Subject: Reception robot for counters

Hello,

We equip hotels, clinics and showrooms, and their reception desks are often unstaffed. We need a tabletop reception companion robot: a small, friendly figure with a head, arms and a screen on its chest. It greets guests, answers by voice, shows maps and menus, and turns its head to whoever speaks. It never has to pick anything up. We expect to sell 3,000 a year.

It must fit a counter space 330 mm wide, 290 mm deep and 640 mm high, and weigh no more than 5.5 kg. The head should turn at least 70° to each side and get there within 2 seconds. Children will twist it by hand, with up to 3 N m, and cleaners will lift the whole robot by it. A finger pressing anywhere on the lit screen with 8 N must not rock the robot.

Our software is laid out for an upright 7 inch touch display, a 5 megapixel camera and four microphones in a row, all facing the guest. Speech must be clear at 2 m. We supply a 15 V, 5 A adapter with a 5.5 × 2.1 mm barrel plug, and need two USB type A sockets. Away from the wall it must run for 4 hours at 12 W, from an 11.1 V battery.

It works indoors. Drinks get spilled: 200 ml over its shoulders must not reach the battery or the electronics. It has to pass IEC 62368-1. Our technicians want to reach the battery and every plug with the robot standing on the counter.

The builder is a contract maker of small electrical appliances. It buys no press tools for metal parts needed in fewer than 10,000 a year, and assembles by hand at one bench. Our target is 260 euros ex works.

Please send us a proposal.

Kind regards

## Design

**1. What the brief comes down to**

Four loads shape the robot:
- A twist of 3 N m on the head.
- Its own weight hung from the head: 4.45 kg × 9.81 = 44 N.
- A press of 8 N at the top of the screen.
- Water from above, with a lithium pack inside.

Nothing is gripped, so the arms need no strength. Turning the head is the only powered motion asked for.

**2. A steel frame carries, plastic covers**

One option is a body of two structural plastic halves. It loses on service: with the back off, the front half alone would hold up the head, and the electronics would hang on different shells. I use a steel frame instead. A 2 mm floor plate and a 2 mm neck plate are joined by two bent uprights of 1.5 mm S355. The rear cover then carries none of the head's load and comes off with the robot standing.

The uprights are one design, turned round for the second side. That makes 6,000 a year, below the limit for press tools, so the frame is laser-cut and bent.

The arms are fixed. Moving them would add two motors and two openings in the enclosure round the battery, for no task in the brief.

**3. Standing still under a finger**

The base is 300 × 260 mm and the battery lies on the floor plate. The rear feet touch the counter out to 88 mm behind the centre line. The top of the screen's window is 324 mm up, so rocking starts at 44 N × 88 / 324 = 12 N, taking the weight on the centre line.

The feet stand under the edges of the floor plate, where ribs pass the weight straight down. Feet further out would steady the robot, but would load the plastic floor between them and the plate.

**4. Turning the head**

A motor on the head's axis would be simplest. It loses twice: it blocks the way for the head's leads, and lifting the robot would pull on a 4 mm shaft held by a set screw. So the motor stands 40 mm aside, and the head sits on a hollow aluminium sleeve, 30 mm outside and 20 mm inside.

- **Speed:** the 12 V, 30 rpm gear motor turns at about 27.5 rpm on 11.1 V. Gears of 20 and 60 teeth, module 1, give 55°/s. At the 9.6 V cut-off it is still about 48°/s, so 70° takes about 1.5 s.
- **Torque needed:** a head of roughly 1 kg and 88 mm radius has an inertia near 0.005 kg m². Reaching 55°/s in 0.2 s takes about 0.024 N m, plus seal drag and lead twist. The motor's 0.2 N m makes 0.6 N m at the head before gear losses, of which the clutch passes 0.36.
- **Bearings:** two 30 × 42 × 7 bearings stand 21 mm apart at their centres. The standing robot starts to rock at 8 N on the head's centre (44 × 88 / 484). That puts 8 × 158.5 / 21 = 60 N on the upper bearing. Once the base is latched to the counter, rocking no longer limits the shove: an assumed 100 N would put 100 × 158.5 / 21 = 755 N on it, about a quarter of its static rating of 2.9 kN. The sleeve sets their size, not the load.
- **Lifting:** the pull passes through two M3 screws, sleeve, circlip, bearing, housing and neck plate into the frame. Aluminium limiters in the head's plastic let the screws clamp metal on metal.

**5. Letting a child win**

With a keyed wheel, 3 N m at the head would put 1 N m on a gearbox rated at 0.2. So the wheel runs free on the sleeve, squeezed between keyed plates by a 30 N wave spring, 0.4 mm thick. Two faces at 24 mm radius and a friction of 0.25 slip at 2 × 0.25 × 30 × 0.024 = 0.36 N m. The gearbox then sees 0.12 N m, or 0.17 N m should the friction reach 0.35. The tooth force is 0.36 / 0.030 = 12 N, or 12 / (5 × 1 × 0.42) = 6 MPa in the acetal.

A 100 N spring would slip at 1.2 N m, twice the drive's rated 0.6 N m, but the gearbox would see 0.4 N m, twice its rating, for as long as the clutch slips. With 30 N, a blocked head slips the clutch before the motor stalls.

The stop plate is keyed to the sleeve, so stops and home magnet stay true to the head after a slip. The working range is 80° each way, with stops at 85°.

**6. Chest: one plane for screen, camera and microphones**

The chest leans back 9.5°. A black acrylic panel, 144 × 191 × 2 mm, lies flush in the chest round the display. Foam in front of the display and behind it is squeezed by a third, and a 1 mm steel bracket closes the stack and carries the computer. Camera and microphones sit in a row above, in turned aluminium rings. The front shell draws from its mould square to the chest, so recess, ports and screw bosses need no slides.

**7. Head: light and sound**

Twenty blue LEDs in a black mask, behind a tinted visor, make the eyes and the smile. A second display would cost more and say no more. Two 6 W speakers sit in closed cups at the ears, facing outward, away from the microphones on the chest.

**8. Water and fire**

The neck stands in a collar whose floor falls 1° to the rear, into an open gutter through the back. A chimney round the sleeve rises to 386 mm, above the collar's front edge, so a full collar spills outside. The slats of the twelve rear louvres rise inward. Water that reaches the base's floor leaves by six 6 mm drains.

The shells round the battery and power path are ABS V0. Head and arms lie outside that enclosure and are plain ABS, which saves the dearer grade.

**9. Power**

The pack is 11.1 V × 5.2 Ah = 57.7 Wh, or 4.8 h at 12 W before losses. A buck-boost converter holds the computer at 12 V as the rail moves between 9.6 and 14.6 V. Fuses, charger feed and neck control share one power board.

**Making**

- Injection moulding, ABS V0: base tub, base rim, torso halves, shoulder deck, arm pockets. The rim curls inward, so it is separate from the tub. The deck needs two slides for the holes in its lugs.
- Injection moulding, ABS: head halves, mask, headband, crown strip, ear rings and caps, speaker cups, arm shells and backs. Draft and small gate flats are built into the shapes.
- Injection moulding, other: polycarbonate visor; acetal neck wheel, its sprue stub drilled out.
- Laser, with bends where needed: floor plate, neck plate, uprights, bracket, strap and rear panel, all zinc-plated; stainless clutch and stop plates, tumbled so that no burr cuts the wheel.
- Laser only: acrylic panel and camera window.
- Turning: bearing housing and sleeve (then milled), sensor rings, and the brass pinion (then hobbed).
- Moulded silicone microphone boots; die-cut foam and battery insulators; three kinds of FR4 board.
- Bought: computer, display, camera, speakers, motor, bearings, wave spring, battery, charger, converter, sockets and fasteners.

**Leads**

Two speaker pairs and the face lead run down the sleeve, whose 113 mm length takes the twist. They are soldered in the head, loop into open saddles on the uprights and plug in below. Every other lead stays in the body.

**Assembly**

1. Weld the arms and screw them through their pockets to the uprights.
2. Fit battery, strap and power boards to the floor plate; add the uprights.
3. Stack the clutch on the sleeve, build the neck unit on the bench and screw it on.
4. Build the chest with screen and computer; screw it to the frame.
5. Lower the deck and fix it with two screws.
6. Solder the leads to face board and speakers, close the head, lower it on the sleeve and tighten two screws from behind.
7. Fit the rear panel, plug in, and screw the base on from below.
8. Test, then fit the rear cover with six screws.

For service, only the last step is undone to reach the plugs on the computer. The power board lies below the connector panel, so that panel's four screws come out too. The battery also needs its strap off, and has to be pulled from the foam pad it is glued to.

**Check against the brief**

- Size: met, 300 × 260 × 579 mm in a space of 330 × 290 × 640 mm.
- Mass: 4.45 kg estimated against 5.5 kg; to be tested on a scale.
- Head turn: range met, 80° each way against 70°. Time calculated at 1.5 s for 70° on a low battery, against 2 s; to be tested with acceleration, as the clutch passes only 0.36 N m.
- Twist of 3 N m: within the range the clutch holds the gearbox to 0.12 N m, or 0.17 N m at a friction of 0.35, below its rated 0.2; to be tested. At the stops it can't help, and post and lug take 3 / 0.037 = 81 N; to be tested.
- Lifting by the head: every link is screwed or positively held; to be tested with the robot tilted.
- Screen press: 12 N calculated against 8 N; to be tested with the true centre of gravity.
- Display, camera, microphones, inlet and USB: met, with an upright 7 inch touch display, 5 megapixels, four microphones in a row, a 5.5 × 2.1 mm inlet and two type A sockets.
- Adapter: computer, charger, neck motor and face take at most 12 × 2.6 + 12.6 × 1.5 + 14.6 × 0.9 = 63 W of its 75 W before losses; to be tested at full load.
- Speech at 2 m: to be tested.
- 4 hours: 4.8 h calculated before losses; to be tested, also with an aged pack. Losses and ageing may take 17% together, so a pack aged to the usual 80% falls short: cells of at least 3 Ah instead of 2.6 Ah have to be chosen, which then leave 10% for losses.
- Spill and IEC 62368-1: to be tested.
- Service while standing: to be tested. Plugs inside the closed head would be out of reach, so the leads of face board and speakers are soldered there; a dead speaker or face board costs a new head, as the headband is glued over its seam. Display, camera and microphones, hidden behind computer and neck unit, have fixed leads too, so plugs sit only on the four boards in the body. The plugs on the computer are open once the rear cover is off, and those on the power board once the connector panel is unscrewed too; lifting the pack out past the leads is to be tested, and so is reaching the charger's and converter's plugs in front of it.
- Builder: no press tools needed, as no sheet part passes 6,000 a year against 10,000. Whether one bench can assemble 3,000 a year by hand isn't shown; the assembly time has to be worked out.
- 260 euros: not costed; parts, tools and labour have to be priced before release. The shared upright, laser-cut frame, brushed motor, bought computer and limited use of V0 serve it.

One weak spot I can't accept: a shove of about 8 N on the head starts to rock the robot, and a child could pull it off the counter. Safety against that is missed. The base must latch by itself onto a plate fixed to the counter, with a release for the cleaners; its hold has to be tested by pulling at the head, and it adds cost. Catch and release have still to be worked out, and with you how the plate is fixed to your counters. Against the assumed shove of 100 N, a catch on the centre line has to hold (100 × 484 − 44 × 88) / 88 = 506 N.

Weak spots still open: the clutch's slip torque follows its friction, with nothing in hand over the drive's peak, so a hard start can slip it; the neck's controller must ramp each start. The ear grilles are open, so a splash from the side can wet a speaker; they need a water-repellent mesh behind them, which the model lacks.

I haven't yet put the latch into the model that follows. It holds up the robot's release.

design.py (build123d, millimetres) builds the pieces and their assembly, and ends with product, the parts list, where each made piece names the folder of its shop programs. Its other words: bodies: what moves as one, the first standing still; joins: how the copies of a body hold; joints: a tree, each at 0 in the pose drawn; flexible: thin and springy; couples: gears, screws, belts and cables; cables: drawn only; order: each copy with the way it comes from, and how far; show: about six seconds of the product at work; yearly: how many are made in a year; spec: the ratings, loads, sizes and flows of such a product; drives: what moves each axis; tolerances: datums, sizes and fits that matter, by piece. Part 1 of 3:

FILE: design.py
"""Tabletop reception robot: moulded shells on a steel frame, with a chest screen and a head that turns."""

import math
from functools import cache

from build123d import *


WALL = 2.5  # of the large shells
THIN = 2.0  # of the small mouldings
RIB = 1.4
GAP = 0.2  # at seams between mouldings
DRAFT = 1.0
GATE_FLAT = 0.4  # leaves room for the scar of a gate
LAP = 2.5  # length of the lap joints
BOSS_D, PILOT_D, CLEAR_D = 6.2, 2.3, 3.4  # for 2.9 tapping screws; CLEAR_D also for M3
SMALL_BOSS_D, SMALL_PILOT_D, SMALL_CLEAR_D = 4.8, 1.7, 2.5  # for 2.2 tapping screws
M3, M4, M4_CLEAR_D, WASHER_T = 3, 4, 4.5, 0.5
WELL_D, WELL_WALL, WELL_FLOOR = 7, 1.5, 2  # sunk screw seats
BOARD_T = 1.6
STANDOFF_D, STANDOFF_L = 4.2, 8
M3_NUT_HOLE, M4_NUT_HOLE = 4.2, 5.4  # for self-clinching nuts

# Base. Its top is a saddle, highest at the sides.
BASE_A, BASE_B = 150, 143  # half axes across and forward
BASE_BACK = 117  # flat back
BASE_Z = 2  # underside
SEAM_Z, SEAM_DIP, SEAM_REACH = 102, 27, 135  # the seam falls by SEAM_DIP at SEAM_REACH from the middle
RIM_H = 8  # the rim curls inward, so it is a moulding of its own
RIM_OPENING = (140, 136.6, 108.2)  # half axes and back
TUB_FOOT = [(10, 0), (7.8, 0.9), (6.6, 3)]  # inset and rise of its rounded lower edge
TUB_ROWS = [(6.6, 0), (2.2, 0.5), (0, 1)]  # inset, share of the height above that
TUB_SCREWS = [(side * 48, y) for side in (-1, 1) for y in (-87, 8, 87)]
FEET = [(side * 80, y) for side in (-1, 1) for y in (-85, 80)]
FOOT_D, FOOT_H = 20, 3
FOOT_RIB_X, FOOT_RIB_L = 73, 18  # ribs over the feet, on which the floor plate bears
DRAIN_D, DRAINS = 6, [(x, y) for x in (-58, 0, 58) for y in (-45, 48)]  # one in each field between the ribs; the steel floor plate screens them

# Torso: an oval cone with a flat chest.
TORSO_ROWS = [(60, 139.6, 136), (110, 139, 135), (160, 134, 130), (210, 126.5, 122), (260, 118, 113), (310, 110, 104), (360, 103, 97), (410, 98, 92)]  # z, half axes
LEAN = 9.5
LEDGE_Y, LEDGE_Z, LEDGE_FALL = -96, 149, 25
CREST_R, SCOOP_R = 4, 6  # where the flats meet the cone, and where the ledge meets the chest
FRONT_GATE_V, REAR_GATE_V = -83, -62.8  # flats on the lower edges take the gates
SKIRT = 5  # how far the torso's front reaches down into the base
COVER_LIFT = 0.5  # its rear ends above the rim, and comes off with the robot standing
CHEST = Plane((0, LEDGE_Y, LEDGE_Z), x_dir=(1, 0, 0), z_dir=(0, -math.cos(math.radians(LEAN)), math.sin(math.radians(LEAN))))
BACK = Plane(Rot(0, 0, 180) * CHEST.location)  # the back is flat like the chest
LEDGE = Plane(CHEST.origin, x_dir=(1, 0, 0), z_dir=(0, -math.sin(math.radians(LEDGE_FALL)), math.cos(math.radians(LEDGE_FALL))))

# On the chest: places are across and up from the ledge, depths are behind its face.
SCREEN_V = 99
PANEL_W, PANEL_H, PANEL_T = 144, 191, 2
WINDOW_W, WINDOW_H = 90, 157
DISPLAY_W, DISPLAY_H, DISPLAY_T, DISPLAY_DEPTH = 100, 165, 4, 5.5  # 7 inch module
GASKET_T, PAD_T = 1.5, 6  # foam, before it is squeezed
BRACKET_W, BRACKET_H, BRACKET_DEPTH, BRACKET_LIP = 124, 150, 13.5, 7
BRACKET_SCREWS = [(x, v) for x in (-57, 57) for v in (-50, 50)]
BRACKET_WINDOW, PAD_SIZE, PAD_V = (66, 84), (90, 12), 58  # the two pads together have the gasket's area, so all are squeezed alike
MAIN_W, MAIN_H = 96, 72  # main board
MAIN_SCREWS = [(x, v) for x in (-43, 43) for v in (-31, 31)]
MIC_V, MIC_PITCH, MIC_RING_D, MIC_SPIGOT_D, MIC_BORE_D, MIC_RING_H = 210.5, 29.5, 13.5, 10, 7.5, 1
MIC_X = [k * MIC_PITCH for k in (-2, -1, 1, 2)]
MIC_BOARD_X = [-1.5 * MIC_PITCH, 1.5 * MIC_PITCH]
MIC_BOARD_W, MIC_BOARD_H, MIC_BOARD_DEPTH, MIC_SCREW_X = 53, 16, 8.5, 23
CAPSULE_D, CAPSULE_H, CAPSULE_PINS, BOOT_SQUEEZE = 6, 5, 2.54, 0.9
CAMERA_V, CAMERA_RING_D, CAMERA_SPIGOT_D, CAMERA_BORE_D, CAMERA_RING_H = 212.5, 22, 18, 14, 1.5
CAMERA_WINDOW_D, CAMERA_WINDOW_T, CAMERA_SEAT_D = 15.8, 1, 16
CAMERA_DEPTH, CAMERA_SCREW_X = 10, 12.5
SPIGOT_L = 2.3

# On the back
BAY_V, BAY_W, BAY_H = -18, 108, 34
BAY_DRAFT, BAY_FALL = 2, LEAN + 5  # its floor falls outward
BROW_V, BROW_X, BROW_FALL, BROW_H = 19, 76, 12, 5  # a ridge leads what runs down the back to both sides of the bay
REAR_PANEL_W, REAR_PANEL_H, REAR_PANEL_T = 148, 42, 2
PANEL_SCREW_V = (BAY_V - 15, BAY_V + 15)
JACK_X, ROCKER_X, BUTTON_X, USB_X, USB_V, USB_SCREW_X = -43, -21, 2, 31, (-7, 7), 14
JACK_HOLE, ROCKER_HOLE, BUTTON_HOLE = 8.2, 20, 12.2
USB_W, USB_H = 13.2, 5.8  # opening for a USB type A plug
VENT_V, VENT_X, VENT_L, VENT_PITCH, VENT_COUNT = (32, 142), 28, 40, 13, 3  # banks of louvres, from their lower edges
LOUVRE_RUN, LOUVRE_DEPTH, LOUVRE_CHEEK, LOUVRE_SHUT_OFF = 11, 6, 1.5, 7  # each slat rises inward, and catches what drips from the one above
LOUVRES = [(side * VENT_X, v + k * VENT_PITCH) for side in (-1, 1) for v in VENT_V for k in range(VENT_COUNT)]

# Shoulder deck.
DECK_ROWS = [(-66, 75, 367, 63, 374), (-44, 90, 379, 76, 383.5), (-22, 98, 386.5, 84, 390.5), (0, 100.5, 389, 85, 396.5), (22, 98, 390, 80, 400.5), (44, 89, 390, 66, 402), (66, 72, 390, 42, 402)]  # y, the bevel's foot x and z, its top x and z
DECK_SEAM = [(-70, 360.5), (-34, 379), (0, 386), (80, 387.5)]  # y, z; it rises to the rear, so that the back cover slides under it
DECK_BLEND_Y, DECK_BLEND_Z, DECK_BLEND_R = 45, 392, 10.5  # rounds its rear edge
TONGUE = [(80, 220.5), (68.5, 230)]  # the chest's top corners
NECK_HOLE_D, DISH_Z = 87, 373.5  # the collar's floor lies under the neck, and closes the torso
COLLAR_FOOT = DISH_Z - 2 * THIN  # its draft starts here
CHIMNEY_D, CHIMNEY_WALL, CHIMNEY_Z = 35, 1.6, 386  # ends above the collar's front edge, so that even a full collar spills outside
DISH_FALL, GUTTER_Y, GUTTER_FALL = 1, 41, 10  # the floor falls to the rear, and from GUTTER_Y into an open gutter through the back
GUTTER_W, GUTTER_WALL, GUTTER_DRAFT, GUTTER_PLAY = 8, 1.5, 3, 0.4
SPOUT_Y, SPOUT_LEAN = 61.5, 15  # its lip stands proud of the back
SPOUT_Z = DISH_Z - THIN - (SPOUT_Y - GUTTER_Y) * math.tan(math.radians(GUTTER_FALL))
DECK_SCREW_X, DECK_SCREW_V, DECK_SCREW_DEPTH, DECK_PILOT_L = 83, 220, 24, 17  # two screws hold the deck's front lugs on the chest
DECK_LUG_W, DECK_LUG_T, DECK_HOLE_D = 9, 1.6, 3.6
HOOK_X, HOOK_Y, HOOK_Z = 40, 47, 382  # the deck's rear lugs, which two hooks on the back hold down
DECK_RIBS = [(30, -56, 90), (93, -14, 180), (93, 22, 180), (HOOK_X + 4, 53, -90)]  # x, y near the wall and heading of the ribs that stand inside the torso
DECK_RIB_L, DECK_RIB_H, DECK_RIB_PLAY = 6, 4, 0.15

# Arms and their pockets.
POCKET_TOP, POCKET_BOTTOM = 344, 138.5
POCKET_VEE = 13.5  # its lower end is slightly pointed, so that the torso draws from its mould
POCKET_SHOULDER, POCKET_HIP = (24, 322), (45, 175)  # y and z at the ends of its straight sides
POCKET_X, POCKET_SLOPE, POCKET_WALL = 116.3, 7, 1.5  # the floor at the pocket's lower end
ARM_ROWS = [(143.5, 5, 5), (145, 12, 10), (148, 22, 16), (153, 32, 21), (161, 39, 25.5), (174, 41, 30), (190, 39.5, 35.3), (210, 37, 40), (230, 34, 42.8), (250, 31, 44.3), (270, 28, 44), (290, 25, 42.3),
            (308, 22.5, 39), (322, 20, 35), (332, 17, 30), (338, 12, 23), (340, 8, 14), (340.8, 4, 5)]  # z, half width, height over the back
ARM_RUNGS = [(200, 30), (300, 16)]  # z of the upright's rungs, and y of the arm's screws, which stand near their ends
ARM_SCREWS = [(side * y, z) for z, y in ARM_RUNGS for side in (-1, 1)]
ARM_POST_D, ARM_PILOT_L = 7, 10.5
ARM_WALL = 2.2
STEP_H, STEP_W, STEP_PLAY = 1.6, 1.5, 0.25  # the step that locates the shell for welding
RIDGE_H, RIDGE_TIP, RIDGE_ANGLE = 0.5, 0.1, 60  # the energy director, which the ultrasound melts
FLASH_H = 0.6  # its melt spreads over the seam, and rises this far in the step's play

# Head: places are from the middle of the ball.
HEAD_Z, HEAD_R = 484, 88
NECK_R, NECK_FLARE, NECK_FOOT, NECK_TIP, NECK_MOUTH_D = 36, 35, -107, -109, 44
SHELF_Z, SOCKET_W, SOCKET_PLAY = (-93, -77), 60, 0.3  # two shelves take the neck sleeve; they lie in the neck, where ribs are short
FIN_ROOT, FIN_H, FIN_DRAFT = 0.6 * WALL, 30, 0.55  # the socket's ribs, thin enough not to sink through the gloss
# Two screws hold the head. Each clamps washer, limiter and sleeve metal on metal, so the plastic bears none of its 830 N at 0.5 N m.
SOCKET_Z, NECK_WELL_D, NECK_WELL_TIP = (-77, -59), 9.6, 11.5  # the upper well's tip rests on the sleeve's end
LIMITER_D, LIMITER_L, LIMITER_PRESS, LIMITER_BORE, NECK_WASHER_D, NECK_WASHER_T = 6, 3, 0.08, 3.2, 9, 0.8  # washer to ISO 7093
VISOR_TOP, VISOR_BROW, VISOR_CHEEK, VISOR_CHIN, VISOR_BOTTOM, VISOR_CORNER = 58, (58, 49), (56, 0), (49.5, -50), -55, 6
VISOR_T, VISOR_BORDER, MASK_RIM_T = 2, 3.6, 1.2
EYE_X, EYE = 26, [(2.7, 25), (8, 22.7), (13, 20)]
MOUTH = [(2.7, -30), (7.8, -28), (12.8, -25.5), (17.6, -22.8)]
LEDS = sorted([(e * EYE_X + s * x, z) for e in (-1, 1) for s in (-1, 1) for x, z in EYE]) + sorted((s * x, z) for s in (-1, 1) for x, z in MOUTH)
LED_PINS = 2.54
FACE_DEPTH, FACE_W, FACE_H, FACE_CORNER = 46, 124, 76, 12  # the face board's front lies FACE_DEPTH ahead of the middle
FACE_SCREWS = [(x, z) for x in (-57, 57) for z in (-20, 20)]
FACE_PILOT_L = 14  # cores their bosses down to the wall
SEAT_PILOT_L = 9.5  # the upper two bosses stand behind the visor's sunk seat
FACE_LEAD, TIE_AT, TIE_PITCH, TIE_HOLE_D = (0, 20), (0, -14), 5, 3  # a cable tie through the board relieves the lead's solder joints
MASK_DEPTH, MASK_T = FACE_DEPTH + 1.6, 1.5  # clear of the leads
MASK_ROWS = [(MASK_DEPTH, 7), (58, 6), (72, 3.5), (90, -3)]  # ahead of the middle, inside the visor's edge
HEAD_SCREWS = [(x, z) for x in (-38, 38) for z in (-65, 65)]
HEAD_BOSS_END = 20
HEADSET_R = 95
BAND_FOOT, BAND_TOP, STRIP_HALF = 17.8, 16.2, 14.8  # half widths
STRIP_TAPER = 0.06
SCAR_ROOM, SCAR_SWEEP = 0.5, 6  # a pocket in the groove's rear wall takes the scar of the strip's gate
BAND_PEG_X = 30
EAR_FOOT_R, EAR_TOP_R, EAR_CAP_R, EAR_HOLE_R = 46.3, 44.9, 43.3, 42
BAFFLE_Z, SNAP_Z, SNAP, SNAP_ANGLE, SNAPS, SNAP_WINDOW_R = 77.6, 80.8, 0.5, 14, 3, 41.7
GRILLE, GRILLE_D = [(6, 8), (11, 12), (16, 12), (21, 18), (26, 18), (31, 20)], 2.4  # radius, count; each ring starts at the top
SPEAKER_Z, SPEAKER_PITCH, SPEAKER_CUT, SPEAKER_DEEP, SPEAKER_FLANGE = 75.4, 42, 48, 32, 0.8
SPEAKER_GASKET_T, SPEAKER_SPACER_D, SPEAKER_PILOT_L = 2, 5.6, 10
EAR_PRELOAD = 0.2  # the baffle gives this much before its spacers seat, and so clamps the head's wall
SPEAKER_SCREWS = [(x * SPEAKER_PITCH / 2, y * SPEAKER_PITCH / 2) for x in (-1, 1) for y in (-1, 1)]
CUP_Z, CUP_FLANGE_Z, CUP_R, CUP_FLANGE_R = 39, 70.5, 38, 45.5
CUP_LEAD_R, CUP_HOLE_D = 28, 8  # the speaker's lead passes with its plug
CUP_RIB_X, CUP_RIB_Z, CUP_KEY_Z, CUP_KEY_W = 63.5, 24, 8, 1.6  # ribs in both head shells back the cup's flange, and one keys it

# Steel frame
PLATE_T, UPRIGHT_T, SHEET_T = 2, 1.5, 1  # inner bend radii equal the thickness
FLOOR_Z, FLOOR_W, FLOOR_D = 12, 156, 192
NECK_PLATE_Z, NECK_PLATE_FRONT, NECK_PLATE_BACK = 350, 33, 44
FRAME_X, FRAME_DEPTH, FLANGE_W, FLANGE_HOLE_X = 78, 24, 20, 67
FOOT_TAB, TOP_TAB, FOOT_SCREW_Y, TOP_SCREW_Y = 82, 28, 55, 16  # half lengths of the tabs, and their screws
FRONT_SCREW_V, REAR_SCREW_V, ACCESS_V, ACCESS_D = (35, 170), (-50, 85, 190), (11.5, 154.5), 8
COVER_SCREWS = [(side * FLANGE_HOLE_X, v) for side in (-1, 1) for v in REAR_SCREW_V]
BAY_DEPTH = FRAME_DEPTH - REAR_PANEL_T - GAP
RUNG_W = 24
UPRIGHT_RAIL = 12
UPRIGHT_WINDOWS = [(32, 108), (120, ARM_RUNGS[0][0] - RUNG_W / 2), (ARM_RUNGS[0][0] + RUNG_W / 2, ARM_RUNGS[1][0] - RUNG_W / 2), (ARM_RUNGS[1][0] + RUNG_W / 2, 335)]
SADDLE_AT, SADDLE_HOLE, SADDLE_ROOM, SADDLE_BASE = (0, ARM_RUNGS[0][0]), 4.8, 11, 2  # wire saddle on the upright's web
GROMMET_AT, GROMMET_HOLE = (-47, 13), 12
BATTERY_Y, BATTERY, BATTERY_R = -28, (70, 56, 38), 9
BATTERY_PAD_T, BATTERY_LIFT, INSULATOR_T = 3, 2, 0.5  # the pads under and over the pack are squeezed to BATTERY_LIFT; an insulator covers each end
STRAP_W, STRAP_SCREW_X, STRAP_END, STRAP_PLAY = 30, 44, 51, 0.5
POWER_Y, POWER_W, POWER_H = 48, 96, 60
POWER_SCREWS = [(x, y) for x in (-44, 44) for y in (-26, 26)]
POWER_PLUGS = {"battery": (-31, -24), "charger": (-14, -24), "serial": (1, -24), "home": (32, -24), "inlet": (-31, 24), "switch": (-16, 24), "converter": (-1, 24), "face": (15, 24), "motor": (30, 24)}
MODULE_X, MODULE_Y, MODULE_SCREW_X, MODULE_PLUG_X = 29, -77, 24, 14  # charge module and converter lie side by side

# Neck drive
YAW_RANGE, YAW_STOP = 80, 85
MODULE, WHEEL_TEETH, PINION_TEETH, BACKLASH = 1, 60, 20, 0.2
MOTOR_X = MODULE * (WHEEL_TEETH + PINION_TEETH) / 2
MOTOR_D, MOTOR_PILOT_D, MOTOR_HOLE_D, MOTOR_SCREW_Y, SHAFT_D, SHAFT_FLAT = 25, 7, 7.1, 8.5, 4, 1.5
MAGNET_D, MAGNET_H, MAGNET_HOLE_D = 4, 2, 4.1
# Slip clutch: the wheel lies free on the sleeve, and a wave spring squeezes it between two keyed plates.
# 30 N on two faces of radius 24 at a friction of 0.25 slip at 0.36 N m, so the gearbox sees 0.12 N m from a guest's twist.
SPRING_OD, SPRING_ID, SPRING_T, SPRING_H, SPRING_BITE = 51.6, 43.5, 0.4, 2.4, 0.2
FRICTION_R, FRICTION_H, WHEEL_RIM, WHEEL_PLAY, PLATE_PLAY = 22.5, 0.6, 2.4, 0.25, 0.2
GEAR_Z, WHEEL_GATE_R, WHEEL_GATE_D = 355, 18.5, 3
WEB_Z = 2 * SHEET_T + SPRING_H + FRICTION_H  # the underside of the wheel's web
WHEEL_H = WEB_Z + WALL
STOP_PLATE_Z = GEAR_Z + WHEEL_H + FRICTION_H
PINION_Z, PINION_H, HUB_D, HUB_H, SET_SCREW_Z = 352.7, 5, 10, 4.7, 2.8
LUG_R, LUG_SWEEP, STOP_R, STOP_D, STOP_H, MAGNET_R = 39, 24, 37, 8, 15, 34.8
LUG_ANGLE = YAW_STOP + math.degrees(math.asin(STOP_D / 2 / STOP_R)) + LUG_SWEEP / 2  # from the stop post to a lug's middle
HOME = Rot(0, 0, 90 + LUG_ANGLE) * Pos(MAGNET_R, 0, 0)
HOME_SCREWS = [(5, -9.5), (5, 9.5)]
BEARING_D, BEARING_OD, BEARING_B = 30, 42, 7  # 6806
JOURNAL_D, SEAT_D = BEARING_D - 0.01, BEARING_OD - 0.02  # near g6, so that the sleeve slides in and out by hand, and N7
HOUSING_D, HOUSING_L, HOUSING_BORE, HOUSING_SCREW_R = 48, 28, 39, 26
HOUSING_FLANGE_D, HOUSING_FLANGE_T, HOUSING_FLAT, HOUSING_PILOT_D, HOUSING_PILOT_H = 59, 6, 27, 45, 1.8
HOUSING_SCREWS = [(HOUSING_SCREW_R * math.cos(math.radians(a)), HOUSING_SCREW_R * math.sin(math.radians(a))) for a in (45, 135, 225, 315)]
SLEEVE_BORE, SLEEVE_D, SLEEVE_COLLAR_D, SLEEVE_FLAT = 20, 30, 34.6, 13  # heights on the sleeve are from its shoulder; its flat faces forward
SLEEVE_BOTTOM, SLEEVE_TOP = -33, 80
SLEEVE_SEAT, SLEEVE_SEAT_Z = 14.5, 48  # a small flat at its rear seats the limiters
SLEEVE_SCREW_Z = [HEAD_Z + z - NECK_PLATE_Z for z in SOCKET_Z]
CLIP_D, CLIP_SLOT, CLIP_T = 28.6, 1.6, 1.5  # DIN 471, 30 x 1.5
END_PLAY = 0.2  # for the scatter of housing and bearings; the head's weight takes it up
CLIP_Z = -HOUSING_L - END_PLAY
CLUTCH_CLIP_Z = STOP_PLATE_Z + PLATE_T + CLIP_T - NECK_PLATE_Z  # the upper flank of its groove
EDGE = 0.5  # lead-in chamfers

UP = (Align.CENTER, Align.CENTER, Align.MIN)
DOWN = (Align.CENTER, Align.CENTER, Align.MAX)


# ---------------------------------------------------------------- shared forms

def tan(degrees):
    return math.tan(math.radians(degrees))


def on_ball(radius, across):
    """Height of a ball's surface at that distance from its axis."""
    return math.sqrt(radius ** 2 - across ** 2)


def outline(*steps):
    """A face through points; a step of two points is an arc through the first to the second."""
    edges, here = [], steps[0]
    for step in steps[1:]:
        curved = isinstance(step, list)
        edges.append(Edge.make_three_point_arc(here, *step) if curved else Edge.make_line(here, step))
        here = step[1] if curved else step
    if Vector(here) != Vector(steps[0]):
        edges.append(Edge.make_line(here, steps[0]))
    return Face(Wire(edges))


def across(face, reach=200):
    """A side view (y, z) drawn out along x."""
    return Solid.extrude(Plane.YZ.offset(-reach) * face, (2 * reach, 0, 0))


def turned(face):
    """A half section (r, z) turned about z."""
    return Solid.revolve(Plane.XZ * face, 360, Axis.Z)


def ball(radius):
    """A ball with its poles at the ears and its seam underneath."""
    return Solid.make_sphere(radius, Plane((0, 0, 0), x_dir=(0, 0, -1), z_dir=(1, 0, 0)))


def post(x, y, tip, root, d, draft=0.6):
    """A drafted boss or core pin along z, d across at its tip."""
    long = abs(root - tip)
    return Solid.make_cone(d / 2, d / 2 + long * tan(draft), long, Plane((x, y, tip), z_dir=(0, 0, root - tip)))


def web(start, end, tip, root, thick=RIB, draft=0.6):
    """A drafted rib between two places, standing along z."""
    way = Vector(*end) - Vector(*start)
    faces = [Plane(Vector(*start, z) + way / 2, x_dir=way, z_dir=(0, 0, 1)) * Wire.make_rect(way.length + grow, thick - 0.3 + grow)
             for z, grow in ((tip, 0), (root, 2 * abs(root - tip) * tan(draft)))]
    return Solid.make_loft(faces, ruled=True)


def saddle(y):
    return SEAM_Z - SEAM_DIP * (y / SEAM_REACH) ** 2


def hoop(a, b, back, height):
    """An oval with a flat back; height gives z for each y."""
    start = math.asin(back / b)
    turns = [start - k * (math.pi + 2 * start) / 32 for k in range(33)]
    points = [(a * math.cos(t), b * math.sin(t), height(b * math.sin(t))) for t in turns]
    return Wire([Edge.make_spline(points, parameters=list(range(33))), Edge.make_line(points[-1], points[0])])


def base_hoop(inset, z=None, rise=0, share=1, floor=BASE_Z):
    """The base's outline, drawn in by inset: level at z, or that share of the way up to the saddle."""
    return hoop(BASE_A - inset, BASE_B - inset, BASE_BACK - inset, lambda y: floor + share * (saddle(y) + rise - floor) if z is None else z)


def skinned(*runs, ends=()):
    """A solid whose skin flows through each run of hoops, with a crease between runs and flat ends."""
    faces = [face for run in runs for face in Shell.make_loft(run, ruled=len(run) == 2).faces()]
    return Solid(Shell(faces + [Face(end) for end in ends])).fix()


def tub_runs(inset=0):
    """Hoops of the tub's lower edge and of its wall, or with inset those of its room."""
    wall = [base_hoop(row + inset, rise=-RIM_H, share=share, floor=BASE_Z + TUB_FOOT[-1][1] + inset) for row, share in TUB_ROWS]
    return [base_hoop(row + inset * 0.9, z=BASE_Z + rise + inset) for row, rise in TUB_FOOT[:-1]] + wall[:1], wall


def torso_cone(inset=0):
    turns = [math.radians(90 + 15 * k) for k in range(24)]
    return Solid.make_loft([Wire([Edge.make_spline([((a - inset) * math.cos(t), (b - inset) * math.sin(t), z) for t in turns], periodic=True, parameters=list(range(25)))]) for z, a, b in TORSO_ROWS])


@cache
def torso_body(inset=0):
    """The torso as one solid, or with inset its room."""
    chest = lambda z: LEDGE_Y + (z - LEDGE_Z) * tan(LEAN)
    side = outline((-160, 40), (-chest(40), 40), (-chest(430), 430), (chest(430), 430), (LEDGE_Y, LEDGE_Z), (-160, LEDGE_Z - (160 + LEDGE_Y) * tan(LEDGE_FALL)))
    side = side.fillet_2d(SCOOP_R, [side.vertices().sort_by_distance((LEDGE_Y, LEDGE_Z))[0]])
    if inset:
        side = Face(side.outer_wire().offset_2d(-inset, Kind.INTERSECTION))
    body = (torso_cone(inset) & across(side)).solid()
    if inset:
        return body
    return body.fillet(CREST_R, [edge for edge in body.edges() if edge.bounding_box().size.Z > 5 and edge.bounding_box().size.X > 5])


def under_saddle(rise, reach=220):
    """All that lies below the saddle, raised by rise."""
    edge = Edge.make_spline([(y, saddle(y) + rise) for y in (-reach, 0, reach)], parameters=[0, 1, 2])
    return across(Face(Wire([edge, *Wire.make_polygon([edge @ 1, (reach, -50), (-reach, -50), edge @ 0], close=False).edges()])))


def under_deck(lift=0):
    """All that lies below the seam between torso and deck, with the chest's tongue."""
    first, middle, side, last = [(y, z + lift) for y, z in DECK_SEAM]
    below = across(outline(first, [middle, side], last, (160, last[1]), (160, 20), (-160, 20), (-160, first[1])))
    (x0, v0), (x1, v1) = [(x + lift, v + lift) for x, v in TONGUE]
    tongue = outline((-x0, v0 - 8), (x0, v0 - 8), (x0, v0), (x1, v1), (-x1, v1), (-x0, v0))
    return below + Solid.extrude(CHEST.offset(-WALL - 0.1 - lift) * tongue, CHEST.z_dir * 10)


def half_space(y):
    """All that lies in front of y."""
    return Solid.make_box(600, 300, 900, Plane((-300, y - 300, -300)))


@cache
def roof(inset=0):
    """The deck's top and bevels, and the blend at its rear."""
    sections = []
    for y, x0, z0, x1, z1 in DECK_ROWS:
        slope = (z1 - z0) / (x0 - x1)
        top, reach = z1 - inset * 1.04, 118
        corner = x1 - inset * (math.hypot(1, slope) * 1.04 - 1.04) / slope
        low = top - (reach - corner) * slope
        face = outline((-reach, 335), (reach, 335), (reach, low), (corner, top), (-corner, top), (-reach, low))
        face = face.fillet_2d(9 - inset, face.vertices().sort_by(Axis.Y)[-2:])
        sections.append(Plane.XZ.offset(-y) * face.outer_wire())
    blend = lambda angle: Vector(DECK_BLEND_Y, DECK_BLEND_Z) + Vector(DECK_BLEND_R - inset, 0).rotate(Axis.Z, angle)
    return (Solid.make_loft(sections) - across(outline(blend(90), [blend(45), blend(LEAN)], (80, DECK_BLEND_Z), (80, 420), (DECK_BLEND_Y, 420)))).solid()


def over_dish(lift=0):
    """All that lies above the collar's floor, raised by lift."""
    z, reach = DISH_Z + lift, 100
    return across(outline((GUTTER_Y - reach, z + reach * tan(DISH_FALL)), (GUTTER_Y, z), (GUTTER_Y + reach, z - reach * tan(GUTTER_FALL)), (GUTTER_Y + reach, 440), (GUTTER_Y - reach, 440)))


def gutter_form(grow=0, low=360):
    """The gutter's section from low upward, carried from the collar out through the back."""
    foot, top = [(GUTTER_W / 2 + grow + (z - DISH_Z) * tan(GUTTER_DRAFT), z) for z in (low, 430)]
    return Solid.extrude(Plane.XZ.offset(5 - GUTTER_Y) * outline((-foot[0], low), foot, top, (-top[0], top[1])), (0, 40, 0))


def pocket_floor(z):
    return POCKET_X - (z - POCKET_BOTTOM) * tan(POCKET_SLOPE)


def pocket_form(grow=0, start=70, end=170):
    """The pocket's outline along x, drafted to open outward; grow widens it all round."""
    (sy, sz), (hy, hz), wires = POCKET_SHOULDER, POCKET_HIP, []
    for x in (start, end):
        g = grow + (x - POCKET_X) * tan(DRAFT)
        shoulder, hip, top, bottom = Vector(sy + g, sz), Vector(hy + g, hz), Vector(0, POCKET_TOP + g), Vector(0, POCKET_BOTTOM - g)
        side = Vector(hy - sy, hz - sz).normalized()
        right = [Edge.make_bezier(top, top + (14 + g / 2, 0), shoulder - side * (14 + g / 2), shoulder), Edge.make_line(shoulder, hip), Edge.make_bezier(hip, hip + side * (25 + g / 2), bottom + Vector(1, tan(POCKET_VEE)) * (30 + g / 2), bottom)]
        wires.append(Plane.YZ.offset(x) * Wire(right + [edge.mirror(Plane.YZ) for edge in right[::-1]]))
    return Solid.make_loft(wires, ruled=True)


def beyond_floor(lift):
    """All that lies outside the pocket's floor, raised by lift."""
    face = outline((pocket_floor(100) + lift, 100), (220, 100), (220, 380), (pocket_floor(380) + lift, 380))
    return Solid.extrude(Plane.XZ.offset(-100) * face, (0, -200, 0))


@cache
def arm_body(inset=0):
    """The flipper as one solid, or with inset its room; both reach a little behind its back."""
    low, high = ARM_ROWS[0][0], ARM_ROWS[-1][0]
    sections = []
    for z, half, tall in ARM_ROWS:
        z = low + inset + (z - low) * (1 - 2 * inset / (high - low))
        half, tall, x = max(half - inset, half / 2), max(tall - inset, tall / 2), pocket_floor(z) + THIN
        back = 2.5 + inset
        turns = [math.pi * k / 12 for k in range(13)]
        points = [(x - back + (tall + back) * math.sin(t), half * math.cos(t), z) for t in turns]
        ways = [Vector(tall + back, -0.03 * half, 0) * math.pi / 12, Vector(-tall - back, -0.03 * half, 0) * math.pi / 12]
        sections.append(Wire([Edge.make_spline(points, ways, parameters=list(range(13)), scale=False), Edge.make_line(points[-1], points[0])]))
    return Solid.make_loft(sections)


FLARE = Vector(NECK_R + NECK_FLARE, -on_ball(HEAD_R + NECK_FLARE, NECK_R + NECK_FLARE))  # the centre of the neck's flare (r, z)


@cache
def head_body(inset=0):
    """The ball with its flared neck, or with inset its room."""
    inward, r, flare = -FLARE.normalized(), HEAD_R - inset, NECK_FLARE + inset
    blend = FLARE + (inward + Vector(-1, 0)).normalized() * flare
    face = outline((0, NECK_TIP + inset), (NECK_R - 1.5 - inset, NECK_FOOT + inset), FLARE + Vector(-flare, 0), [blend, FLARE + inward * flare], [(r, 0), (0, r)])
    return turned(face).rotate(Axis.Z, 90)


def head_room(z):
    """Radius of the head's room at that height."""
    in_ball = z > FLARE.normalized().Y * (HEAD_R - WALL)
    return on_ball(HEAD_R - WALL, z) if in_ball else FLARE.X - on_ball(NECK_FLARE + WALL, z - FLARE.Y)


def visor_outline(y, grow):
    (bx, bz), (cx, cz), (hx, hz), g = VISOR_BROW, VISOR_CHEEK, VISOR_CHIN, grow
    face = outline((-bx - g, bz + g), [(0, VISOR_TOP + g), (bx + g, bz + g)], [(cx + g, cz), (hx + g, hz - g)], [(0, VISOR_BOTTOM - g), (-hx - g, hz - g)], [(-cx - g, cz), (-bx - g, bz + g)])
    return Plane.XZ.offset(-y) * face.fillet_2d(max(VISOR_CORNER + g, 3), face.vertices()).outer_wire()


def visor_form(grow=0):
    """The visor's outline along y, drafted to open forward."""
    return Solid.make_loft([visor_outline(y, grow + (-y - 60) * tan(DRAFT)) for y in (-25, -100)], ruled=True)


def dish_form(inset=0):
    """The face mask's dish, which flares toward the visor, or with inset its room."""
    return Solid.make_loft([visor_outline(-depth - inset, -border - inset) for depth, border in MASK_ROWS])


def ear_form(grow=0):
    """Room that the two ear rings take."""
    foot, top = on_ball(HEAD_R, EAR_FOOT_R), on_ball(HEADSET_R, EAR_TOP_R)
    r = lambda x: EAR_FOOT_R + grow + (x - foot) * (EAR_TOP_R - EAR_FOOT_R) / (top - foot)
    return [Solid.make_cone(r(60), r(120), 60, Plane((side * 60, 0, 0), x_dir=(0, 0, -1), z_dir=(side, 0, 0))) for side in (-1, 1)]


def arched(face, sweep=150):
    """A section (y, radius) carried over the crown."""
    return Solid.revolve(Plane.YZ * face, sweep, Axis.Y).rotate(Axis.Y, -sweep / 2)


def strip_form(grow=0, over=0):
    """The crown strip's section, carried over the crown."""
    inner, outer = HEADSET_R - THIN - grow / 2, HEADSET_R + over
    low, high = STRIP_HALF - STRIP_TAPER + grow, STRIP_HALF + grow + over * STRIP_TAPER / THIN
    return arched(outline((-low, on_ball(inner, low)), [(0, inner), (low, on_ball(inner, low))], (high, on_ball(outer, high)), [(0, outer), (-high, on_ball(outer, high))]), 144)


# ---------------------------------------------------------------- base

def make_base_tub():
    floor, outer, inner = BASE_Z + WALL, tub_runs(), tub_runs(WALL)
    with BuildPart() as tub:
        add(skinned(*outer, [outer[1][-1], inner[1][-1]], *inner, ends=(outer[0][0], inner[0][0])))
        # Seats for the floor plate, tied together and to the feet by ribs
        add([post(x, y, FLOOR_Z, floor - 1, 14, 3) for x, y in TUB_SCREWS] + [post(x, y, floor + 1, floor - 1, FOOT_D + 4, 20) for x, y in FEET])
        ribs = [((x, -87), (x, 87)) for x in (-48, 48)] + [((-reach, y), (reach, y)) for reach, y in ((100, -87), (130, 8), (92, 87))]
        add([web(a, b, FLOOR_Z - 3.5, floor - 0.5) for a, b in ribs])
        add([web(*[(math.copysign(FOOT_RIB_X, x), y + end * FOOT_RIB_L / 2) for end in (-1, 1)], FLOOR_Z, floor - 0.5, THIN) for x, y in FEET])
        add([post(x, y, FLOOR_Z - WALL, 0, 10, 3) for x, y in TUB_SCREWS] + [post(x, y, FOOT_H, 0, FOOT_D + 1, 10) for x, y in FEET], mode=Mode.SUBTRACT)
        with Locations(*[(x, y, FLOOR_Z) for x, y in TUB_SCREWS]):
            Hole(M4_CLEAR_D / 2, 4)
        with Locations(*[(x, y, floor) for x, y in DRAINS]):
            Hole(DRAIN_D / 2, WALL + 1)
    return tub.part


def opening_hoop(rise):
    return hoop(*RIM_OPENING, lambda y: saddle(y) + rise)


def make_base_rim():
    edge, mouth = base_hoop(0, rise=-RIM_H), opening_hoop(0)
    shoulder = [edge, base_hoop(0.5, rise=-5.6), base_hoop(1.6, rise=-3.7), base_hoop(3.2, rise=-2.4)]
    # The lip that is glued inside the tub
    under = [mouth, opening_hoop(-2.2), base_hoop(4.2, rise=-5.6), base_hoop(4, rise=-RIM_H - 4), base_hoop(WALL + 0.25, rise=-RIM_H - 4), base_hoop(WALL + 0.08, rise=-RIM_H), edge]
    with BuildPart() as rim:
        add(skinned(shoulder, [shoulder[-1], mouth], *zip(under, under[1:])))
        split(bisect_by=Plane.YZ.offset(BASE_A - GATE_FLAT), keep=Keep.BOTTOM)
    return rim.part


# ---------------------------------------------------------------- torso

@cache
def torso_wall():
    """The whole wall between base and deck, with the openings for the arm pockets; it is split at the sides."""
    notch = pocket_form(0, 85)
    return torso_body() - torso_body(WALL) - under_saddle(-SKIRT) - notch - notch.rotate(Axis.Z, 180) & under_deck()


def front_side(grow=0):
    """What belongs to the torso's front: all ahead of the middle, and above and below the pockets the inner leaf of the lap joint."""
    pockets = Solid.make_box(400, 20, POCKET_TOP - POCKET_BOTTOM + 8 - 2 * grow, Plane((-200, -10, POCKET_BOTTOM - 4 + grow)))
    return half_space(grow / 2) + ((torso_body(WALL / 2 + 0.08 - grow) & half_space(LAP + grow)) - pockets)


DECK_SCREWS = [CHEST.location * Pos(side * DECK_SCREW_X, DECK_SCREW_V, -DECK_SCREW_DEPTH - DECK_LUG_T) * Rot(0, 180, 0) for side in (-1, 1)]
DECK_LUG = CHEST.from_local_coords((DECK_SCREW_X, DECK_SCREW_V, -DECK_SCREW_DEPTH))


def lug_face(z):
    """Where the deck's front lugs meet their bosses: y of a face that is upright but for its draft."""
    return DECK_LUG.Y - (z - DECK_LUG.Z) * tan(0.6)


def make_torso_front():
    """Built on the chest's plane, whose normal is the mould's pull."""
    floor = -PANEL_T - WALL
    with BuildPart() as front:
        add(CHEST.to_local_coords(torso_wall() & front_side()))
        split(bisect_by=Plane.XZ.offset(-FRONT_GATE_V), keep=Keep.BOTTOM)
        # Recess for the screen panel, and the window for the display
        with BuildSketch(Plane.XY.offset(-1)), Locations((0, SCREEN_V)):
            RectangleRounded(PANEL_W + 4.6, PANEL_H + 4.6, 2)
        extrude(amount=floor + 1, taper=3)
        with BuildSketch(Plane.XY.offset(floor)), Locations((0, SCREEN_V)):  # fence that locates the display
            Rectangle(DISPLAY_W + 0.6 + 2 * RIB, DISPLAY_H + 0.6 + 2 * RIB)
            Rectangle(DISPLAY_W + 0.6, DISPLAY_H + 0.6, mode=Mode.SUBTRACT)
        extrude(amount=-3)
        with Locations((0, SCREEN_V, -PANEL_T)):
            Box(PANEL_W + 2 * GAP, PANEL_H + 2 * GAP, 5, align=UP, mode=Mode.SUBTRACT)
            Box(WINDOW_W + 1, WINDOW_H + 1, 10, mode=Mode.SUBTRACT)
        # Bosses for frame, display bracket, microphone boards and camera
        large = [(side * FLANGE_HOLE_X, v, -FRAME_DEPTH) for side in (-1, 1) for v in FRONT_SCREW_V] + [(x, SCREEN_V + v, -BRACKET_DEPTH) for x, v in BRACKET_SCREWS]
        small = [(x + side * MIC_SCREW_X, MIC_V, -MIC_BOARD_DEPTH) for x in MIC_BOARD_X for side in (-1, 1)] + [(side * CAMERA_SCREW_X, CAMERA_V, -CAMERA_DEPTH) for side in (-1, 1)]
        add([post(x, v, end, floor + 0.5, BOSS_D) for x, v, end in large] + [post(x, v, end, -WALL + 0.5, SMALL_BOSS_D) for x, v, end in small])
        add([web((x, v - 8), (x, v + 8), end + 8, floor + 0.5) for x, v, end in large[:4]])
        add([post(x, v, floor + 0.3, end - 1, PILOT_D - 0.15) for x, v, end in large] + [post(x, v, -WALL, end - 1, SMALL_PILOT_D - 0.05) for x, v, end in small], mode=Mode.SUBTRACT)
        # Bosses for the deck's lugs
        ahead = across(outline((-80, 340), (lug_face(340), 340), (lug_face(380), 380), (-80, 380)))
        bosses = CHEST.to_local_coords(torso_body(1) & ahead)
        add([post(side * DECK_SCREW_X, DECK_SCREW_V, -DECK_SCREW_DEPTH - 1, 0, BOSS_D) & bosses for side in (-1, 1)])
        add([post(side * DECK_SCREW_X, DECK_SCREW_V, DECK_PILOT_L - DECK_SCREW_DEPTH, -DECK_SCREW_DEPTH - 2, PILOT_D - 0.1) for side in (-1, 1)], mode=Mode.SUBTRACT)
        # Sensor ports
        with Locations(*[(x, MIC_V) for x in MIC_X]):
            Hole(MIC_SPIGOT_D / 2 + 0.1, WALL)
        with Locations((0, CAMERA_V)):
            Hole(CAMERA_SPIGOT_D / 2 + 0.1, WALL)
    return front.part


def bay_form(grow, start, end):
    """The connector bay in the back, drafted to open outward."""
    with BuildPart() as bay:
        for z in (start, end):
            side, fall = grow + (z + BAY_DEPTH) * tan(BAY_DRAFT), (z + BAY_DEPTH) * (tan(BAY_FALL) - tan(BAY_DRAFT))
            with BuildSketch(Plane.XY.offset(z)), Locations((0, BAY_V - fall / 2)):
                RectangleRounded(BAY_W + 2 * side, BAY_H + 2 * side + fall, 5 + side)
        loft(ruled=True)
    return bay.part


def louvre_forms(top=1, sink=0, grow=0):
    """The scoop of each louvre from top inward, or with sink and grow its slat and cheeks. It is open at its upper end, where the mould's halves shut on each other."""
    slope, lean = LOUVRE_DEPTH / LOUVRE_RUN, tan(LOUVRE_SHUT_OFF)
    end, deep = lambda z: (LOUVRE_RUN + (z + LOUVRE_DEPTH) * lean, z), LOUVRE_DEPTH + sink / (1 + slope * lean)
    wide, narrow = [VENT_L / 2 + grow + z * tan(BAY_DRAFT) for z in (5, -15)]
    form = across(outline((-(top + sink) / slope, top), end(-deep), end(top))) & Solid.extrude(Plane.XZ.offset(20) * outline((-narrow, -15), (narrow, -15), (wide, 5), (-wide, 5)), (0, 40, 0))
    return [Pos(x, v) * form for x, v in LOUVRES]


def deck_hook(x):
    """A wedge on the back, which enters a lug of the deck and holds it down."""
    ends = [(HOOK_Y - 2, 1.1, -0.7, 0.5), (HOOK_Y + 9, 1.4, -3.1, 2.7)]  # y, thickness, underside and top
    return Solid.make_loft([Wire.make_polygon([(x + side * thick / 2, y, HOOK_Z + z) for side, z in ((-1, low), (1, low), (1, high), (-1, high))]) for y, thick, low, high in ends], ruled=True)


def make_torso_rear():
    """Built on the back's plane, whose normal is the mould's pull."""
    with BuildPart() as rear:
        add(BACK.to_local_coords(torso_wall() - front_side(0.16) - under_saddle(COVER_LIFT) - gutter_form(GUTTER_WALL + GUTTER_PLAY, SPOUT_Z - GUTTER_PLAY) & under_deck(-GAP)))
        split(bisect_by=Plane.XZ.offset(-REAR_GATE_V), keep=Keep.BOTTOM)
        add([post(x, v, -FRAME_DEPTH, -1, WELL_D + 2 * WELL_WALL, DRAFT) for x, v in COVER_SCREWS])
        add(bay_form(THIN - 0.2, -BAY_DEPTH, -1))
        add([post(x, v, -FRAME_DEPTH + WELL_FLOOR, 1, WELL_D, DRAFT) for x, v in COVER_SCREWS], mode=Mode.SUBTRACT)
        add(bay_form(0, -BAY_DEPTH - 1, 1), mode=Mode.SUBTRACT)
        with Locations(*[(x, v, -FRAME_DEPTH) for x, v in COVER_SCREWS]):
            Hole(CLEAR_D / 2, 5)
        add(louvre_forms(-1, WALL, LOUVRE_CHEEK))
        add(louvre_forms(), mode=Mode.SUBTRACT)
        with BuildSketch(Plane.XY.offset(-EDGE)) as brow:
            low = BROW_V - BROW_X * tan(BROW_FALL)
            Polygon((-BROW_X, low), (0, BROW_V), (BROW_X, low), (BROW_X, low + WALL), (0, BROW_V + WALL), (-BROW_X, low + WALL), align=None)
            fillet(brow.vertices(), 0.8)
        extrude(amount=BROW_H + EDGE, taper=3)
        add([BACK.to_local_coords(deck_hook(side * HOOK_X)) for side in (-1, 1)])
    return rear.part


def deck_rib(x, y, heading):
    """Hangs from the deck just inside the torso's wall, and sets the two flush."""
    inward = Vector(1, 0).rotate(Axis.Z, heading)
    corner = min((Vector(v) for v in (torso_wall() & Plane((x, y, 0), z_dir=inward.cross(Vector(0, 0, 1)))).vertices() if v.Z > 370 and math.hypot(v.X - x, v.Y - y) < 12), key=lambda v: -v.dot(inward))
    foot = corner + inward * DECK_RIB_PLAY
    place = Plane(foot, x_dir=inward, z_dir=(0, 0, 1))
    notch = Solid.extrude(place * Plane.XZ.offset(-3) * outline((-9, -9), (2, -9), (0.1, -1.5), (0, 0.2), (-9, 0.2)), place.y_dir * -6)
    return (place * web((-2, 0), (DECK_RIB_L, 0), -DECK_RIB_H, 25) & torso_body(1) & roof(1)) - notch


def deck_lugs():
    """The front lug, whose rear face leans to seat its screw, with its gusset, and the rear lug."""
    (x, _, z), half = DECK_LUG, DECK_LUG_W / 2
    seat = lambda rise: DECK_SCREWS[0].position.Y + (z + rise - DECK_SCREWS[0].position.Z) * tan(LEAN)
    rows = [(-4.2, seat(-4.2)), (3, seat(3)), (30, seat(3) + 0.3)]
    front = Solid.make_loft([Wire.make_polygon([(x + side * (half + rise * tan(0.6)), y, z + rise) for side, y in ((-1, lug_face(z + rise)), (1, lug_face(z + rise)), (1, back), (-1, back))]) for rise, back in rows], ruled=True)
    gusset = Solid.make_loft([Wire.make_polygon([(x - half + 1.2 + side * thick / 2, y, z + rise) for side, y in ((-1, lug_face(z) + 1), (1, lug_face(z) + 1), (1, back), (-1, back))])
                              for rise, thick, back in ((4, 1, seat(3) + 0.3), (30, 1.6, seat(3) + 10))], ruled=True)
    rear = web((HOOK_X - half, HOOK_Y + DECK_LUG_T / 2), (HOOK_X + half + 1, HOOK_Y + DECK_LUG_T / 2), HOOK_Z - 4.5, 410, DECK_LUG_T + 0.1)
    return [lug & roof(1) for lug in (front, gusset, rear)]


def lug_holes(grow=0):
    """Holes along y in the deck's front and rear lugs."""
    seats = [(DECK_SCREW_X, DECK_LUG.Y, DECK_LUG.Z - 0.1, 1), (HOOK_X, HOOK_Y + DECK_LUG_T, HOOK_Z, -1)]
    return [Solid.make_cylinder(DECK_HOLE_D / 2, 5 + grow, Plane((side * x, y + way * 4, z), z_dir=(0, -way, 0))) for x, y, z, way in seats for side in (-1, 1)]


def make_shoulder_deck():
    """Rests on the torso's front, and is located by ribs inside both halves."""
    spout = across(outline((0, 360), *[(SPOUT_Y - (z - SPOUT_Z) * tan(SPOUT_LEAN), z) for z in (360, 410)], (0, 410)))
    with BuildPart() as deck:
        add(torso_body() & roof())
        add(torso_body(WALL) & roof(WALL), mode=Mode.SUBTRACT)
        add(under_deck(), mode=Mode.SUBTRACT)
        split(bisect_by=Plane.YZ.offset(deck.part.bounding_box().max.X - GATE_FLAT / 2), keep=Keep.BOTTOM)
        # Collar round the neck, with its floor, gutter and chimney
        add((post(0, 0, COLLAR_FOOT, 410, NECK_HOLE_D + 2.5, DRAFT) + (gutter_form(GUTTER_WALL) & spout)) & over_dish(-THIN) & roof(1))
        add(post(0, 0, COLLAR_FOOT, 410, NECK_HOLE_D - 0.6, DRAFT) + gutter_form() - post(0, 0, CHIMNEY_Z, COLLAR_FOOT, CHIMNEY_D + 2 * CHIMNEY_WALL, DRAFT) & over_dish(), mode=Mode.SUBTRACT)
        add(post(0, 0, CHIMNEY_Z + 1, COLLAR_FOOT - 1, CHIMNEY_D, DRAFT), mode=Mode.SUBTRACT)
        # Ribs and lugs
        left = [deck_rib(*rib) for rib in DECK_RIBS] + deck_lugs()
        add(left + [feature.mirror(Plane.YZ) for feature in left])
        add(lug_holes(), mode=Mode.SUBTRACT)
    return deck.part


# ---------------------------------------------------------------- arms

def along_x(solid):
    """Lays a feature that was drawn along z, at (y, z), along x."""
    return Plane.YZ * solid

def make_arm_pocket():
    seat = FRAME_X + WELL_FLOOR
    with BuildPart() as pocket:
        add(pocket_form(-GAP) & beyond_floor(-THIN) & torso_body())
        split(bisect_by=Plane((POCKET_X, 0, POCKET_TOP - GAP - GATE_FLAT), z_dir=(-tan(DRAFT), 0, 1)), keep=Keep.BOTTOM)
        # Four cups that reach to the upright and take the arm's posts
        add([along_x(post(y, z, FRAME_X, 125, ARM_POST_D + 0.4 + 2 * WELL_WALL)) - beyond_floor(-1) for y, z in ARM_SCREWS])
        add(pocket_form(-GAP - POCKET_WALL) & beyond_floor(0), mode=Mode.SUBTRACT)
        add([along_x(post(y, z, seat, 125, ARM_POST_D + 0.4)) for y, z in ARM_SCREWS], mode=Mode.SUBTRACT)
        with Locations(Plane.YZ.offset(FRAME_X)), Locations(*ARM_SCREWS):
            Hole(CLEAR_D / 2, 5)
    return pocket.part


def make_arm_shell():
    with BuildPart() as shell:
        add(arm_body() & beyond_floor(THIN))
        add(arm_body(ARM_WALL), mode=Mode.SUBTRACT)
        split(bisect_by=Plane.XZ.offset(GATE_FLAT / 2 - shell.part.bounding_box().max.Y), keep=Keep.TOP)
    return shell.part


def arm_outline(inset, lift):
    """The arm's section, parallel to the pocket's floor."""
    return (arm_body(inset) & beyond_floor(lift)).faces().filter_by(GeomType.PLANE).sort_by(SortBy.AREA)[-1]


def seam_hoop(inset, rise):
    """A smooth line round the arm's seam, inset from its outside and raised by rise."""
    shares = [(1 - math.cos(math.pi * k / 40)) / 2 for k in range(41)]
    flank = arm_outline(inset, THIN).edges().sort_by(Axis.Y)[-1]
    points = sorted((point + (rise, 0, 0) for point in flank.positions(shares)), key=lambda point: point.Z)
    right = Edge.make_spline(points, parameters=list(range(41)))
    left = right.mirror(Plane.XZ)
    return Wire([right, Edge.make_line(right @ 1, left @ 1), left, Edge.make_line(left @ 0, right @ 0)])


def weld_ridge():
    """The energy director: a ridge all round, under the middle of the shell's wall."""
    tip, foot = RIDGE_TIP / 2, RIDGE_TIP / 2 + (RIDGE_H + EDGE) * tan(RIDGE_ANGLE / 2)
    hoops = [seam_hoop(ARM_WALL / 2 + aside, rise) for rise, aside in ((-EDGE, -foot), (RIDGE_H, -tip), (RIDGE_H, tip), (-EDGE, foot))]
    return skinned(*zip(hoops, hoops[1:] + hoops[:1]))


def make_arm_back(welded=True):
    """Closes the arm from behind. It is moulded with a ridge, which melts into the seam when the shell is welded on."""
    seat = FRAME_X + WELL_FLOOR
    with BuildPart() as back:
        extrude(arm_outline(0, THIN), amount=THIN, dir=(-1, 0, 0))
        extrude(arm_outline(ARM_WALL + STEP_PLAY, THIN + STEP_H), amount=THIN, dir=(-1, 0, 0))
        if welded:
            extrude(arm_outline(ARM_WALL, THIN + FLASH_H), amount=THIN, dir=(-1, 0, 0))
        else:
            add(weld_ridge())
        extrude(arm_outline(ARM_WALL + STEP_PLAY + STEP_W, THIN + STEP_H), amount=STEP_H, dir=(-1, 0, 0), both=True, mode=Mode.SUBTRACT)
        add([along_x(post(y, z, seat, 125, ARM_POST_D)) - beyond_floor(1) for y, z in ARM_SCREWS])
        add([along_x(post(y, z, seat + ARM_PILOT_L, seat - 1, PILOT_D - 0.1)) for y, z in ARM_SCREWS] + [along_x(post(y, z, seat + ARM_PILOT_L + 1.5, 125, 3.6)) for y, z in ARM_SCREWS], mode=Mode.SUBTRACT)
    return back.part


# ---------------------------------------------------------------- head

def along_y(solid):
    """Lays a feature that was drawn along z, at (x, z), along -y."""
    return Plane.XZ * solid


def socket_form():
    """Room for the neck sleeve; it lies against the rear, and its play is ahead of it and to its sides."""
    low, shoulder = SHELF_Z[0] - 3, NECK_PLATE_Z - HEAD_Z
    seat = Pos(0, SLEEVE_SEAT, shoulder + SLEEVE_SEAT_Z + 1) * Solid.make_box(SLEEVE_D, 5, SLEEVE_TOP, Plane((-SLEEVE_D / 2, 0, 0)))
    room = Solid.make_cylinder((SLEEVE_D + SOCKET_PLAY) / 2, shoulder + SLEEVE_TOP - low, Plane((0, -SOCKET_PLAY / 2, low), x_dir=(0, -1, 0)))
    return room - half_space(-SLEEVE_FLAT - SOCKET_PLAY) - seat


def neck_mouth(grow=0):
    return Solid.make_cylinder(NECK_MOUTH_D / 2 + grow, 30, Plane((0, 0, NECK_FOOT - 25), x_dir=(0, 1, 0)))


def ear_holes(grow=0):
    return Solid.make_cylinder(EAR_HOLE_R + grow, 300, Plane((-150, 0, 0), x_dir=(0, 0, -1), z_dir=(1, 0, 0)))


def peg_holes(grow=0):
    return [Solid.make_cylinder(2.1 + grow, 60, Plane((side * BAND_PEG_X, 0, 70), x_dir=(1, 0, 0))) for side in (-1, 1)]


@cache
def head_wall():
    """The whole head, with openings for ears, neck sleeve and headband pegs."""
    return head_body() - head_body(WALL) - ear_holes() - peg_holes() - neck_mouth()


def fin(start, end, way):
    """A rib of the socket, sized from its root: FIN_ROOT thick where the wall lies deepest, and FIN_H high from there."""
    root = head_room(end[1] + FIN_ROOT / 2)
    return web(start, end, way * (root - FIN_H), way * (root + 5), FIN_ROOT + 0.3 - 2 * FIN_H * tan(FIN_DRAFT), FIN_DRAFT)


def head_ribs(way):
    """Ribs of the front shell (1) or the rear shell (-1): the socket's shelves, which at the rear also brace the screw wells, and those that back and key the speaker cups."""
    levels = SHELF_Z if way > 0 else SHELF_Z + SOCKET_Z[1:]
    shelves = [fin((-SOCKET_W / 2, z), (SOCKET_W / 2, z), way) for z in levels]
    spine = [fin((0, low), (0, high), way) for low, high in zip(levels, levels[1:])]
    backing = [web((side * CUP_RIB_X, z), (side * (CUP_FLANGE_Z - 0.3), z), way * on_ball(CUP_R + 1.5, z), way * 60) for side in (-1, 1) for z in (-CUP_RIB_Z, CUP_RIB_Z)]
    keys = [web((side * (CUP_FLANGE_Z - 2), CUP_KEY_Z), (side * 80, CUP_KEY_Z), way * on_ball(EAR_HOLE_R + 1, CUP_KEY_Z), way * 60) for side in (-1, 1)]
    return [along_y(rib) & head_body(1) for rib in shelves + spine + backing + keys]


def make_head_front():
    flange_r = HEAD_R - VISOR_T - MASK_RIM_T
    with BuildPart() as front:
        add(head_wall() & (half_space(0) + ((head_body(WALL / 2 + 0.08) - head_body(WALL + 0.01)) & half_space(LAP) & lap_zone())))
        # Sunk flange for mask and visor, with posts for the face board
        add([along_y(post(x, z, FACE_DEPTH, 80, BOSS_D)) & ball(HEAD_R - 1.5) for x, z in FACE_SCREWS])
        add((ball(HEAD_R - 1) - ball(flange_r - THIN)) & visor_form(WALL))
        add(visor_form(GAP) - ball(flange_r), mode=Mode.SUBTRACT)
        add(dish_form(-1.1), mode=Mode.SUBTRACT)
        add(head_ribs(1))
        add(socket_form(), mode=Mode.SUBTRACT)
        # Bosses for the rear shell
        add([along_y(post(x, z, HEAD_BOSS_END, 70, BOSS_D)) & ball(HEAD_R - 1) for x, z in HEAD_SCREWS])
        add([along_y(post(x, z, FACE_DEPTH + (SEAT_PILOT_L if z > 0 else FACE_PILOT_L), FACE_DEPTH - 1, PILOT_D - 0.1)) for x, z in FACE_SCREWS], mode=Mode.SUBTRACT)
        add([along_y(post(x, z, HEAD_BOSS_END + 19, HEAD_BOSS_END - 1, PILOT_D - 0.15)) for x, z in HEAD_SCREWS], mode=Mode.SUBTRACT)
    return front.part


def lap_zone(grow=0):
    """The head's lap joint ends above the neck's foot, and leaves out the headband's pegs."""
    return Solid.make_box(300, 100, 220, Plane((-150, -50, NECK_FOOT + 10 - grow))) - [Solid.make_box(8 - 2 * grow, 100, 70, Plane((side * BAND_PEG_X - 4 + grow, -50, 60))) for side in (-1, 1)]


def make_head_rear():
    """Its screw wells are."""
    with BuildPart() as rear:
        add(head_wall() - half_space(0))
        add(head_body(WALL / 2 - 0.08) & half_space(LAP + GAP) & lap_zone(GAP), mode=Mode.SUBTRACT)
        add(head_ribs(-1))
        add([along_y(post(x, z, HEAD_BOSS_END, -70, WELL_D + 2 * WELL_WALL - 0.6)) & ball(HEAD_R - 1) for x, z in HEAD_SCREWS])
        add([along_y(post(0, z, -NECK_WELL_TIP, -75, NECK_WELL_D + 2 * WELL_WALL - 0.2)) & head_body(1) for z in SOCKET_Z])
        add([along_y(post(x, z, HEAD_BOSS_END - WELL_FLOOR, -70, WELL_D - 0.6)) for x, z in HEAD_SCREWS], mode=Mode.SUBTRACT)
        add([along_y(post(0, z, -SLEEVE_SEAT - LIMITER_L, -75, NECK_WELL_D)) for z in SOCKET_Z] + [socket_form()], mode=Mode.SUBTRACT)
        with Locations(Plane.XZ.offset(HEAD_BOSS_END)), Locations(*HEAD_SCREWS):
            Hole(CLEAR_D / 2, 5)
        with Locations(Plane.XZ.offset(-SLEEVE_SEAT)), Locations(*[(0, z) for z in SOCKET_Z]):
            Hole((LIMITER_D - LIMITER_PRESS) / 2, 5)
    return rear.part


def make_visor():
    with BuildPart() as visor:
        add(ball(HEAD_R) - ball(HEAD_R - VISOR_T))
        add(visor_form(-VISOR_BORDER - GAP), mode=Mode.INTERSECT)
        split(bisect_by=Plane.XY.offset(VISOR_TOP - VISOR_BORDER - GAP - GATE_FLAT), keep=Keep.BOTTOM)
    return visor.part
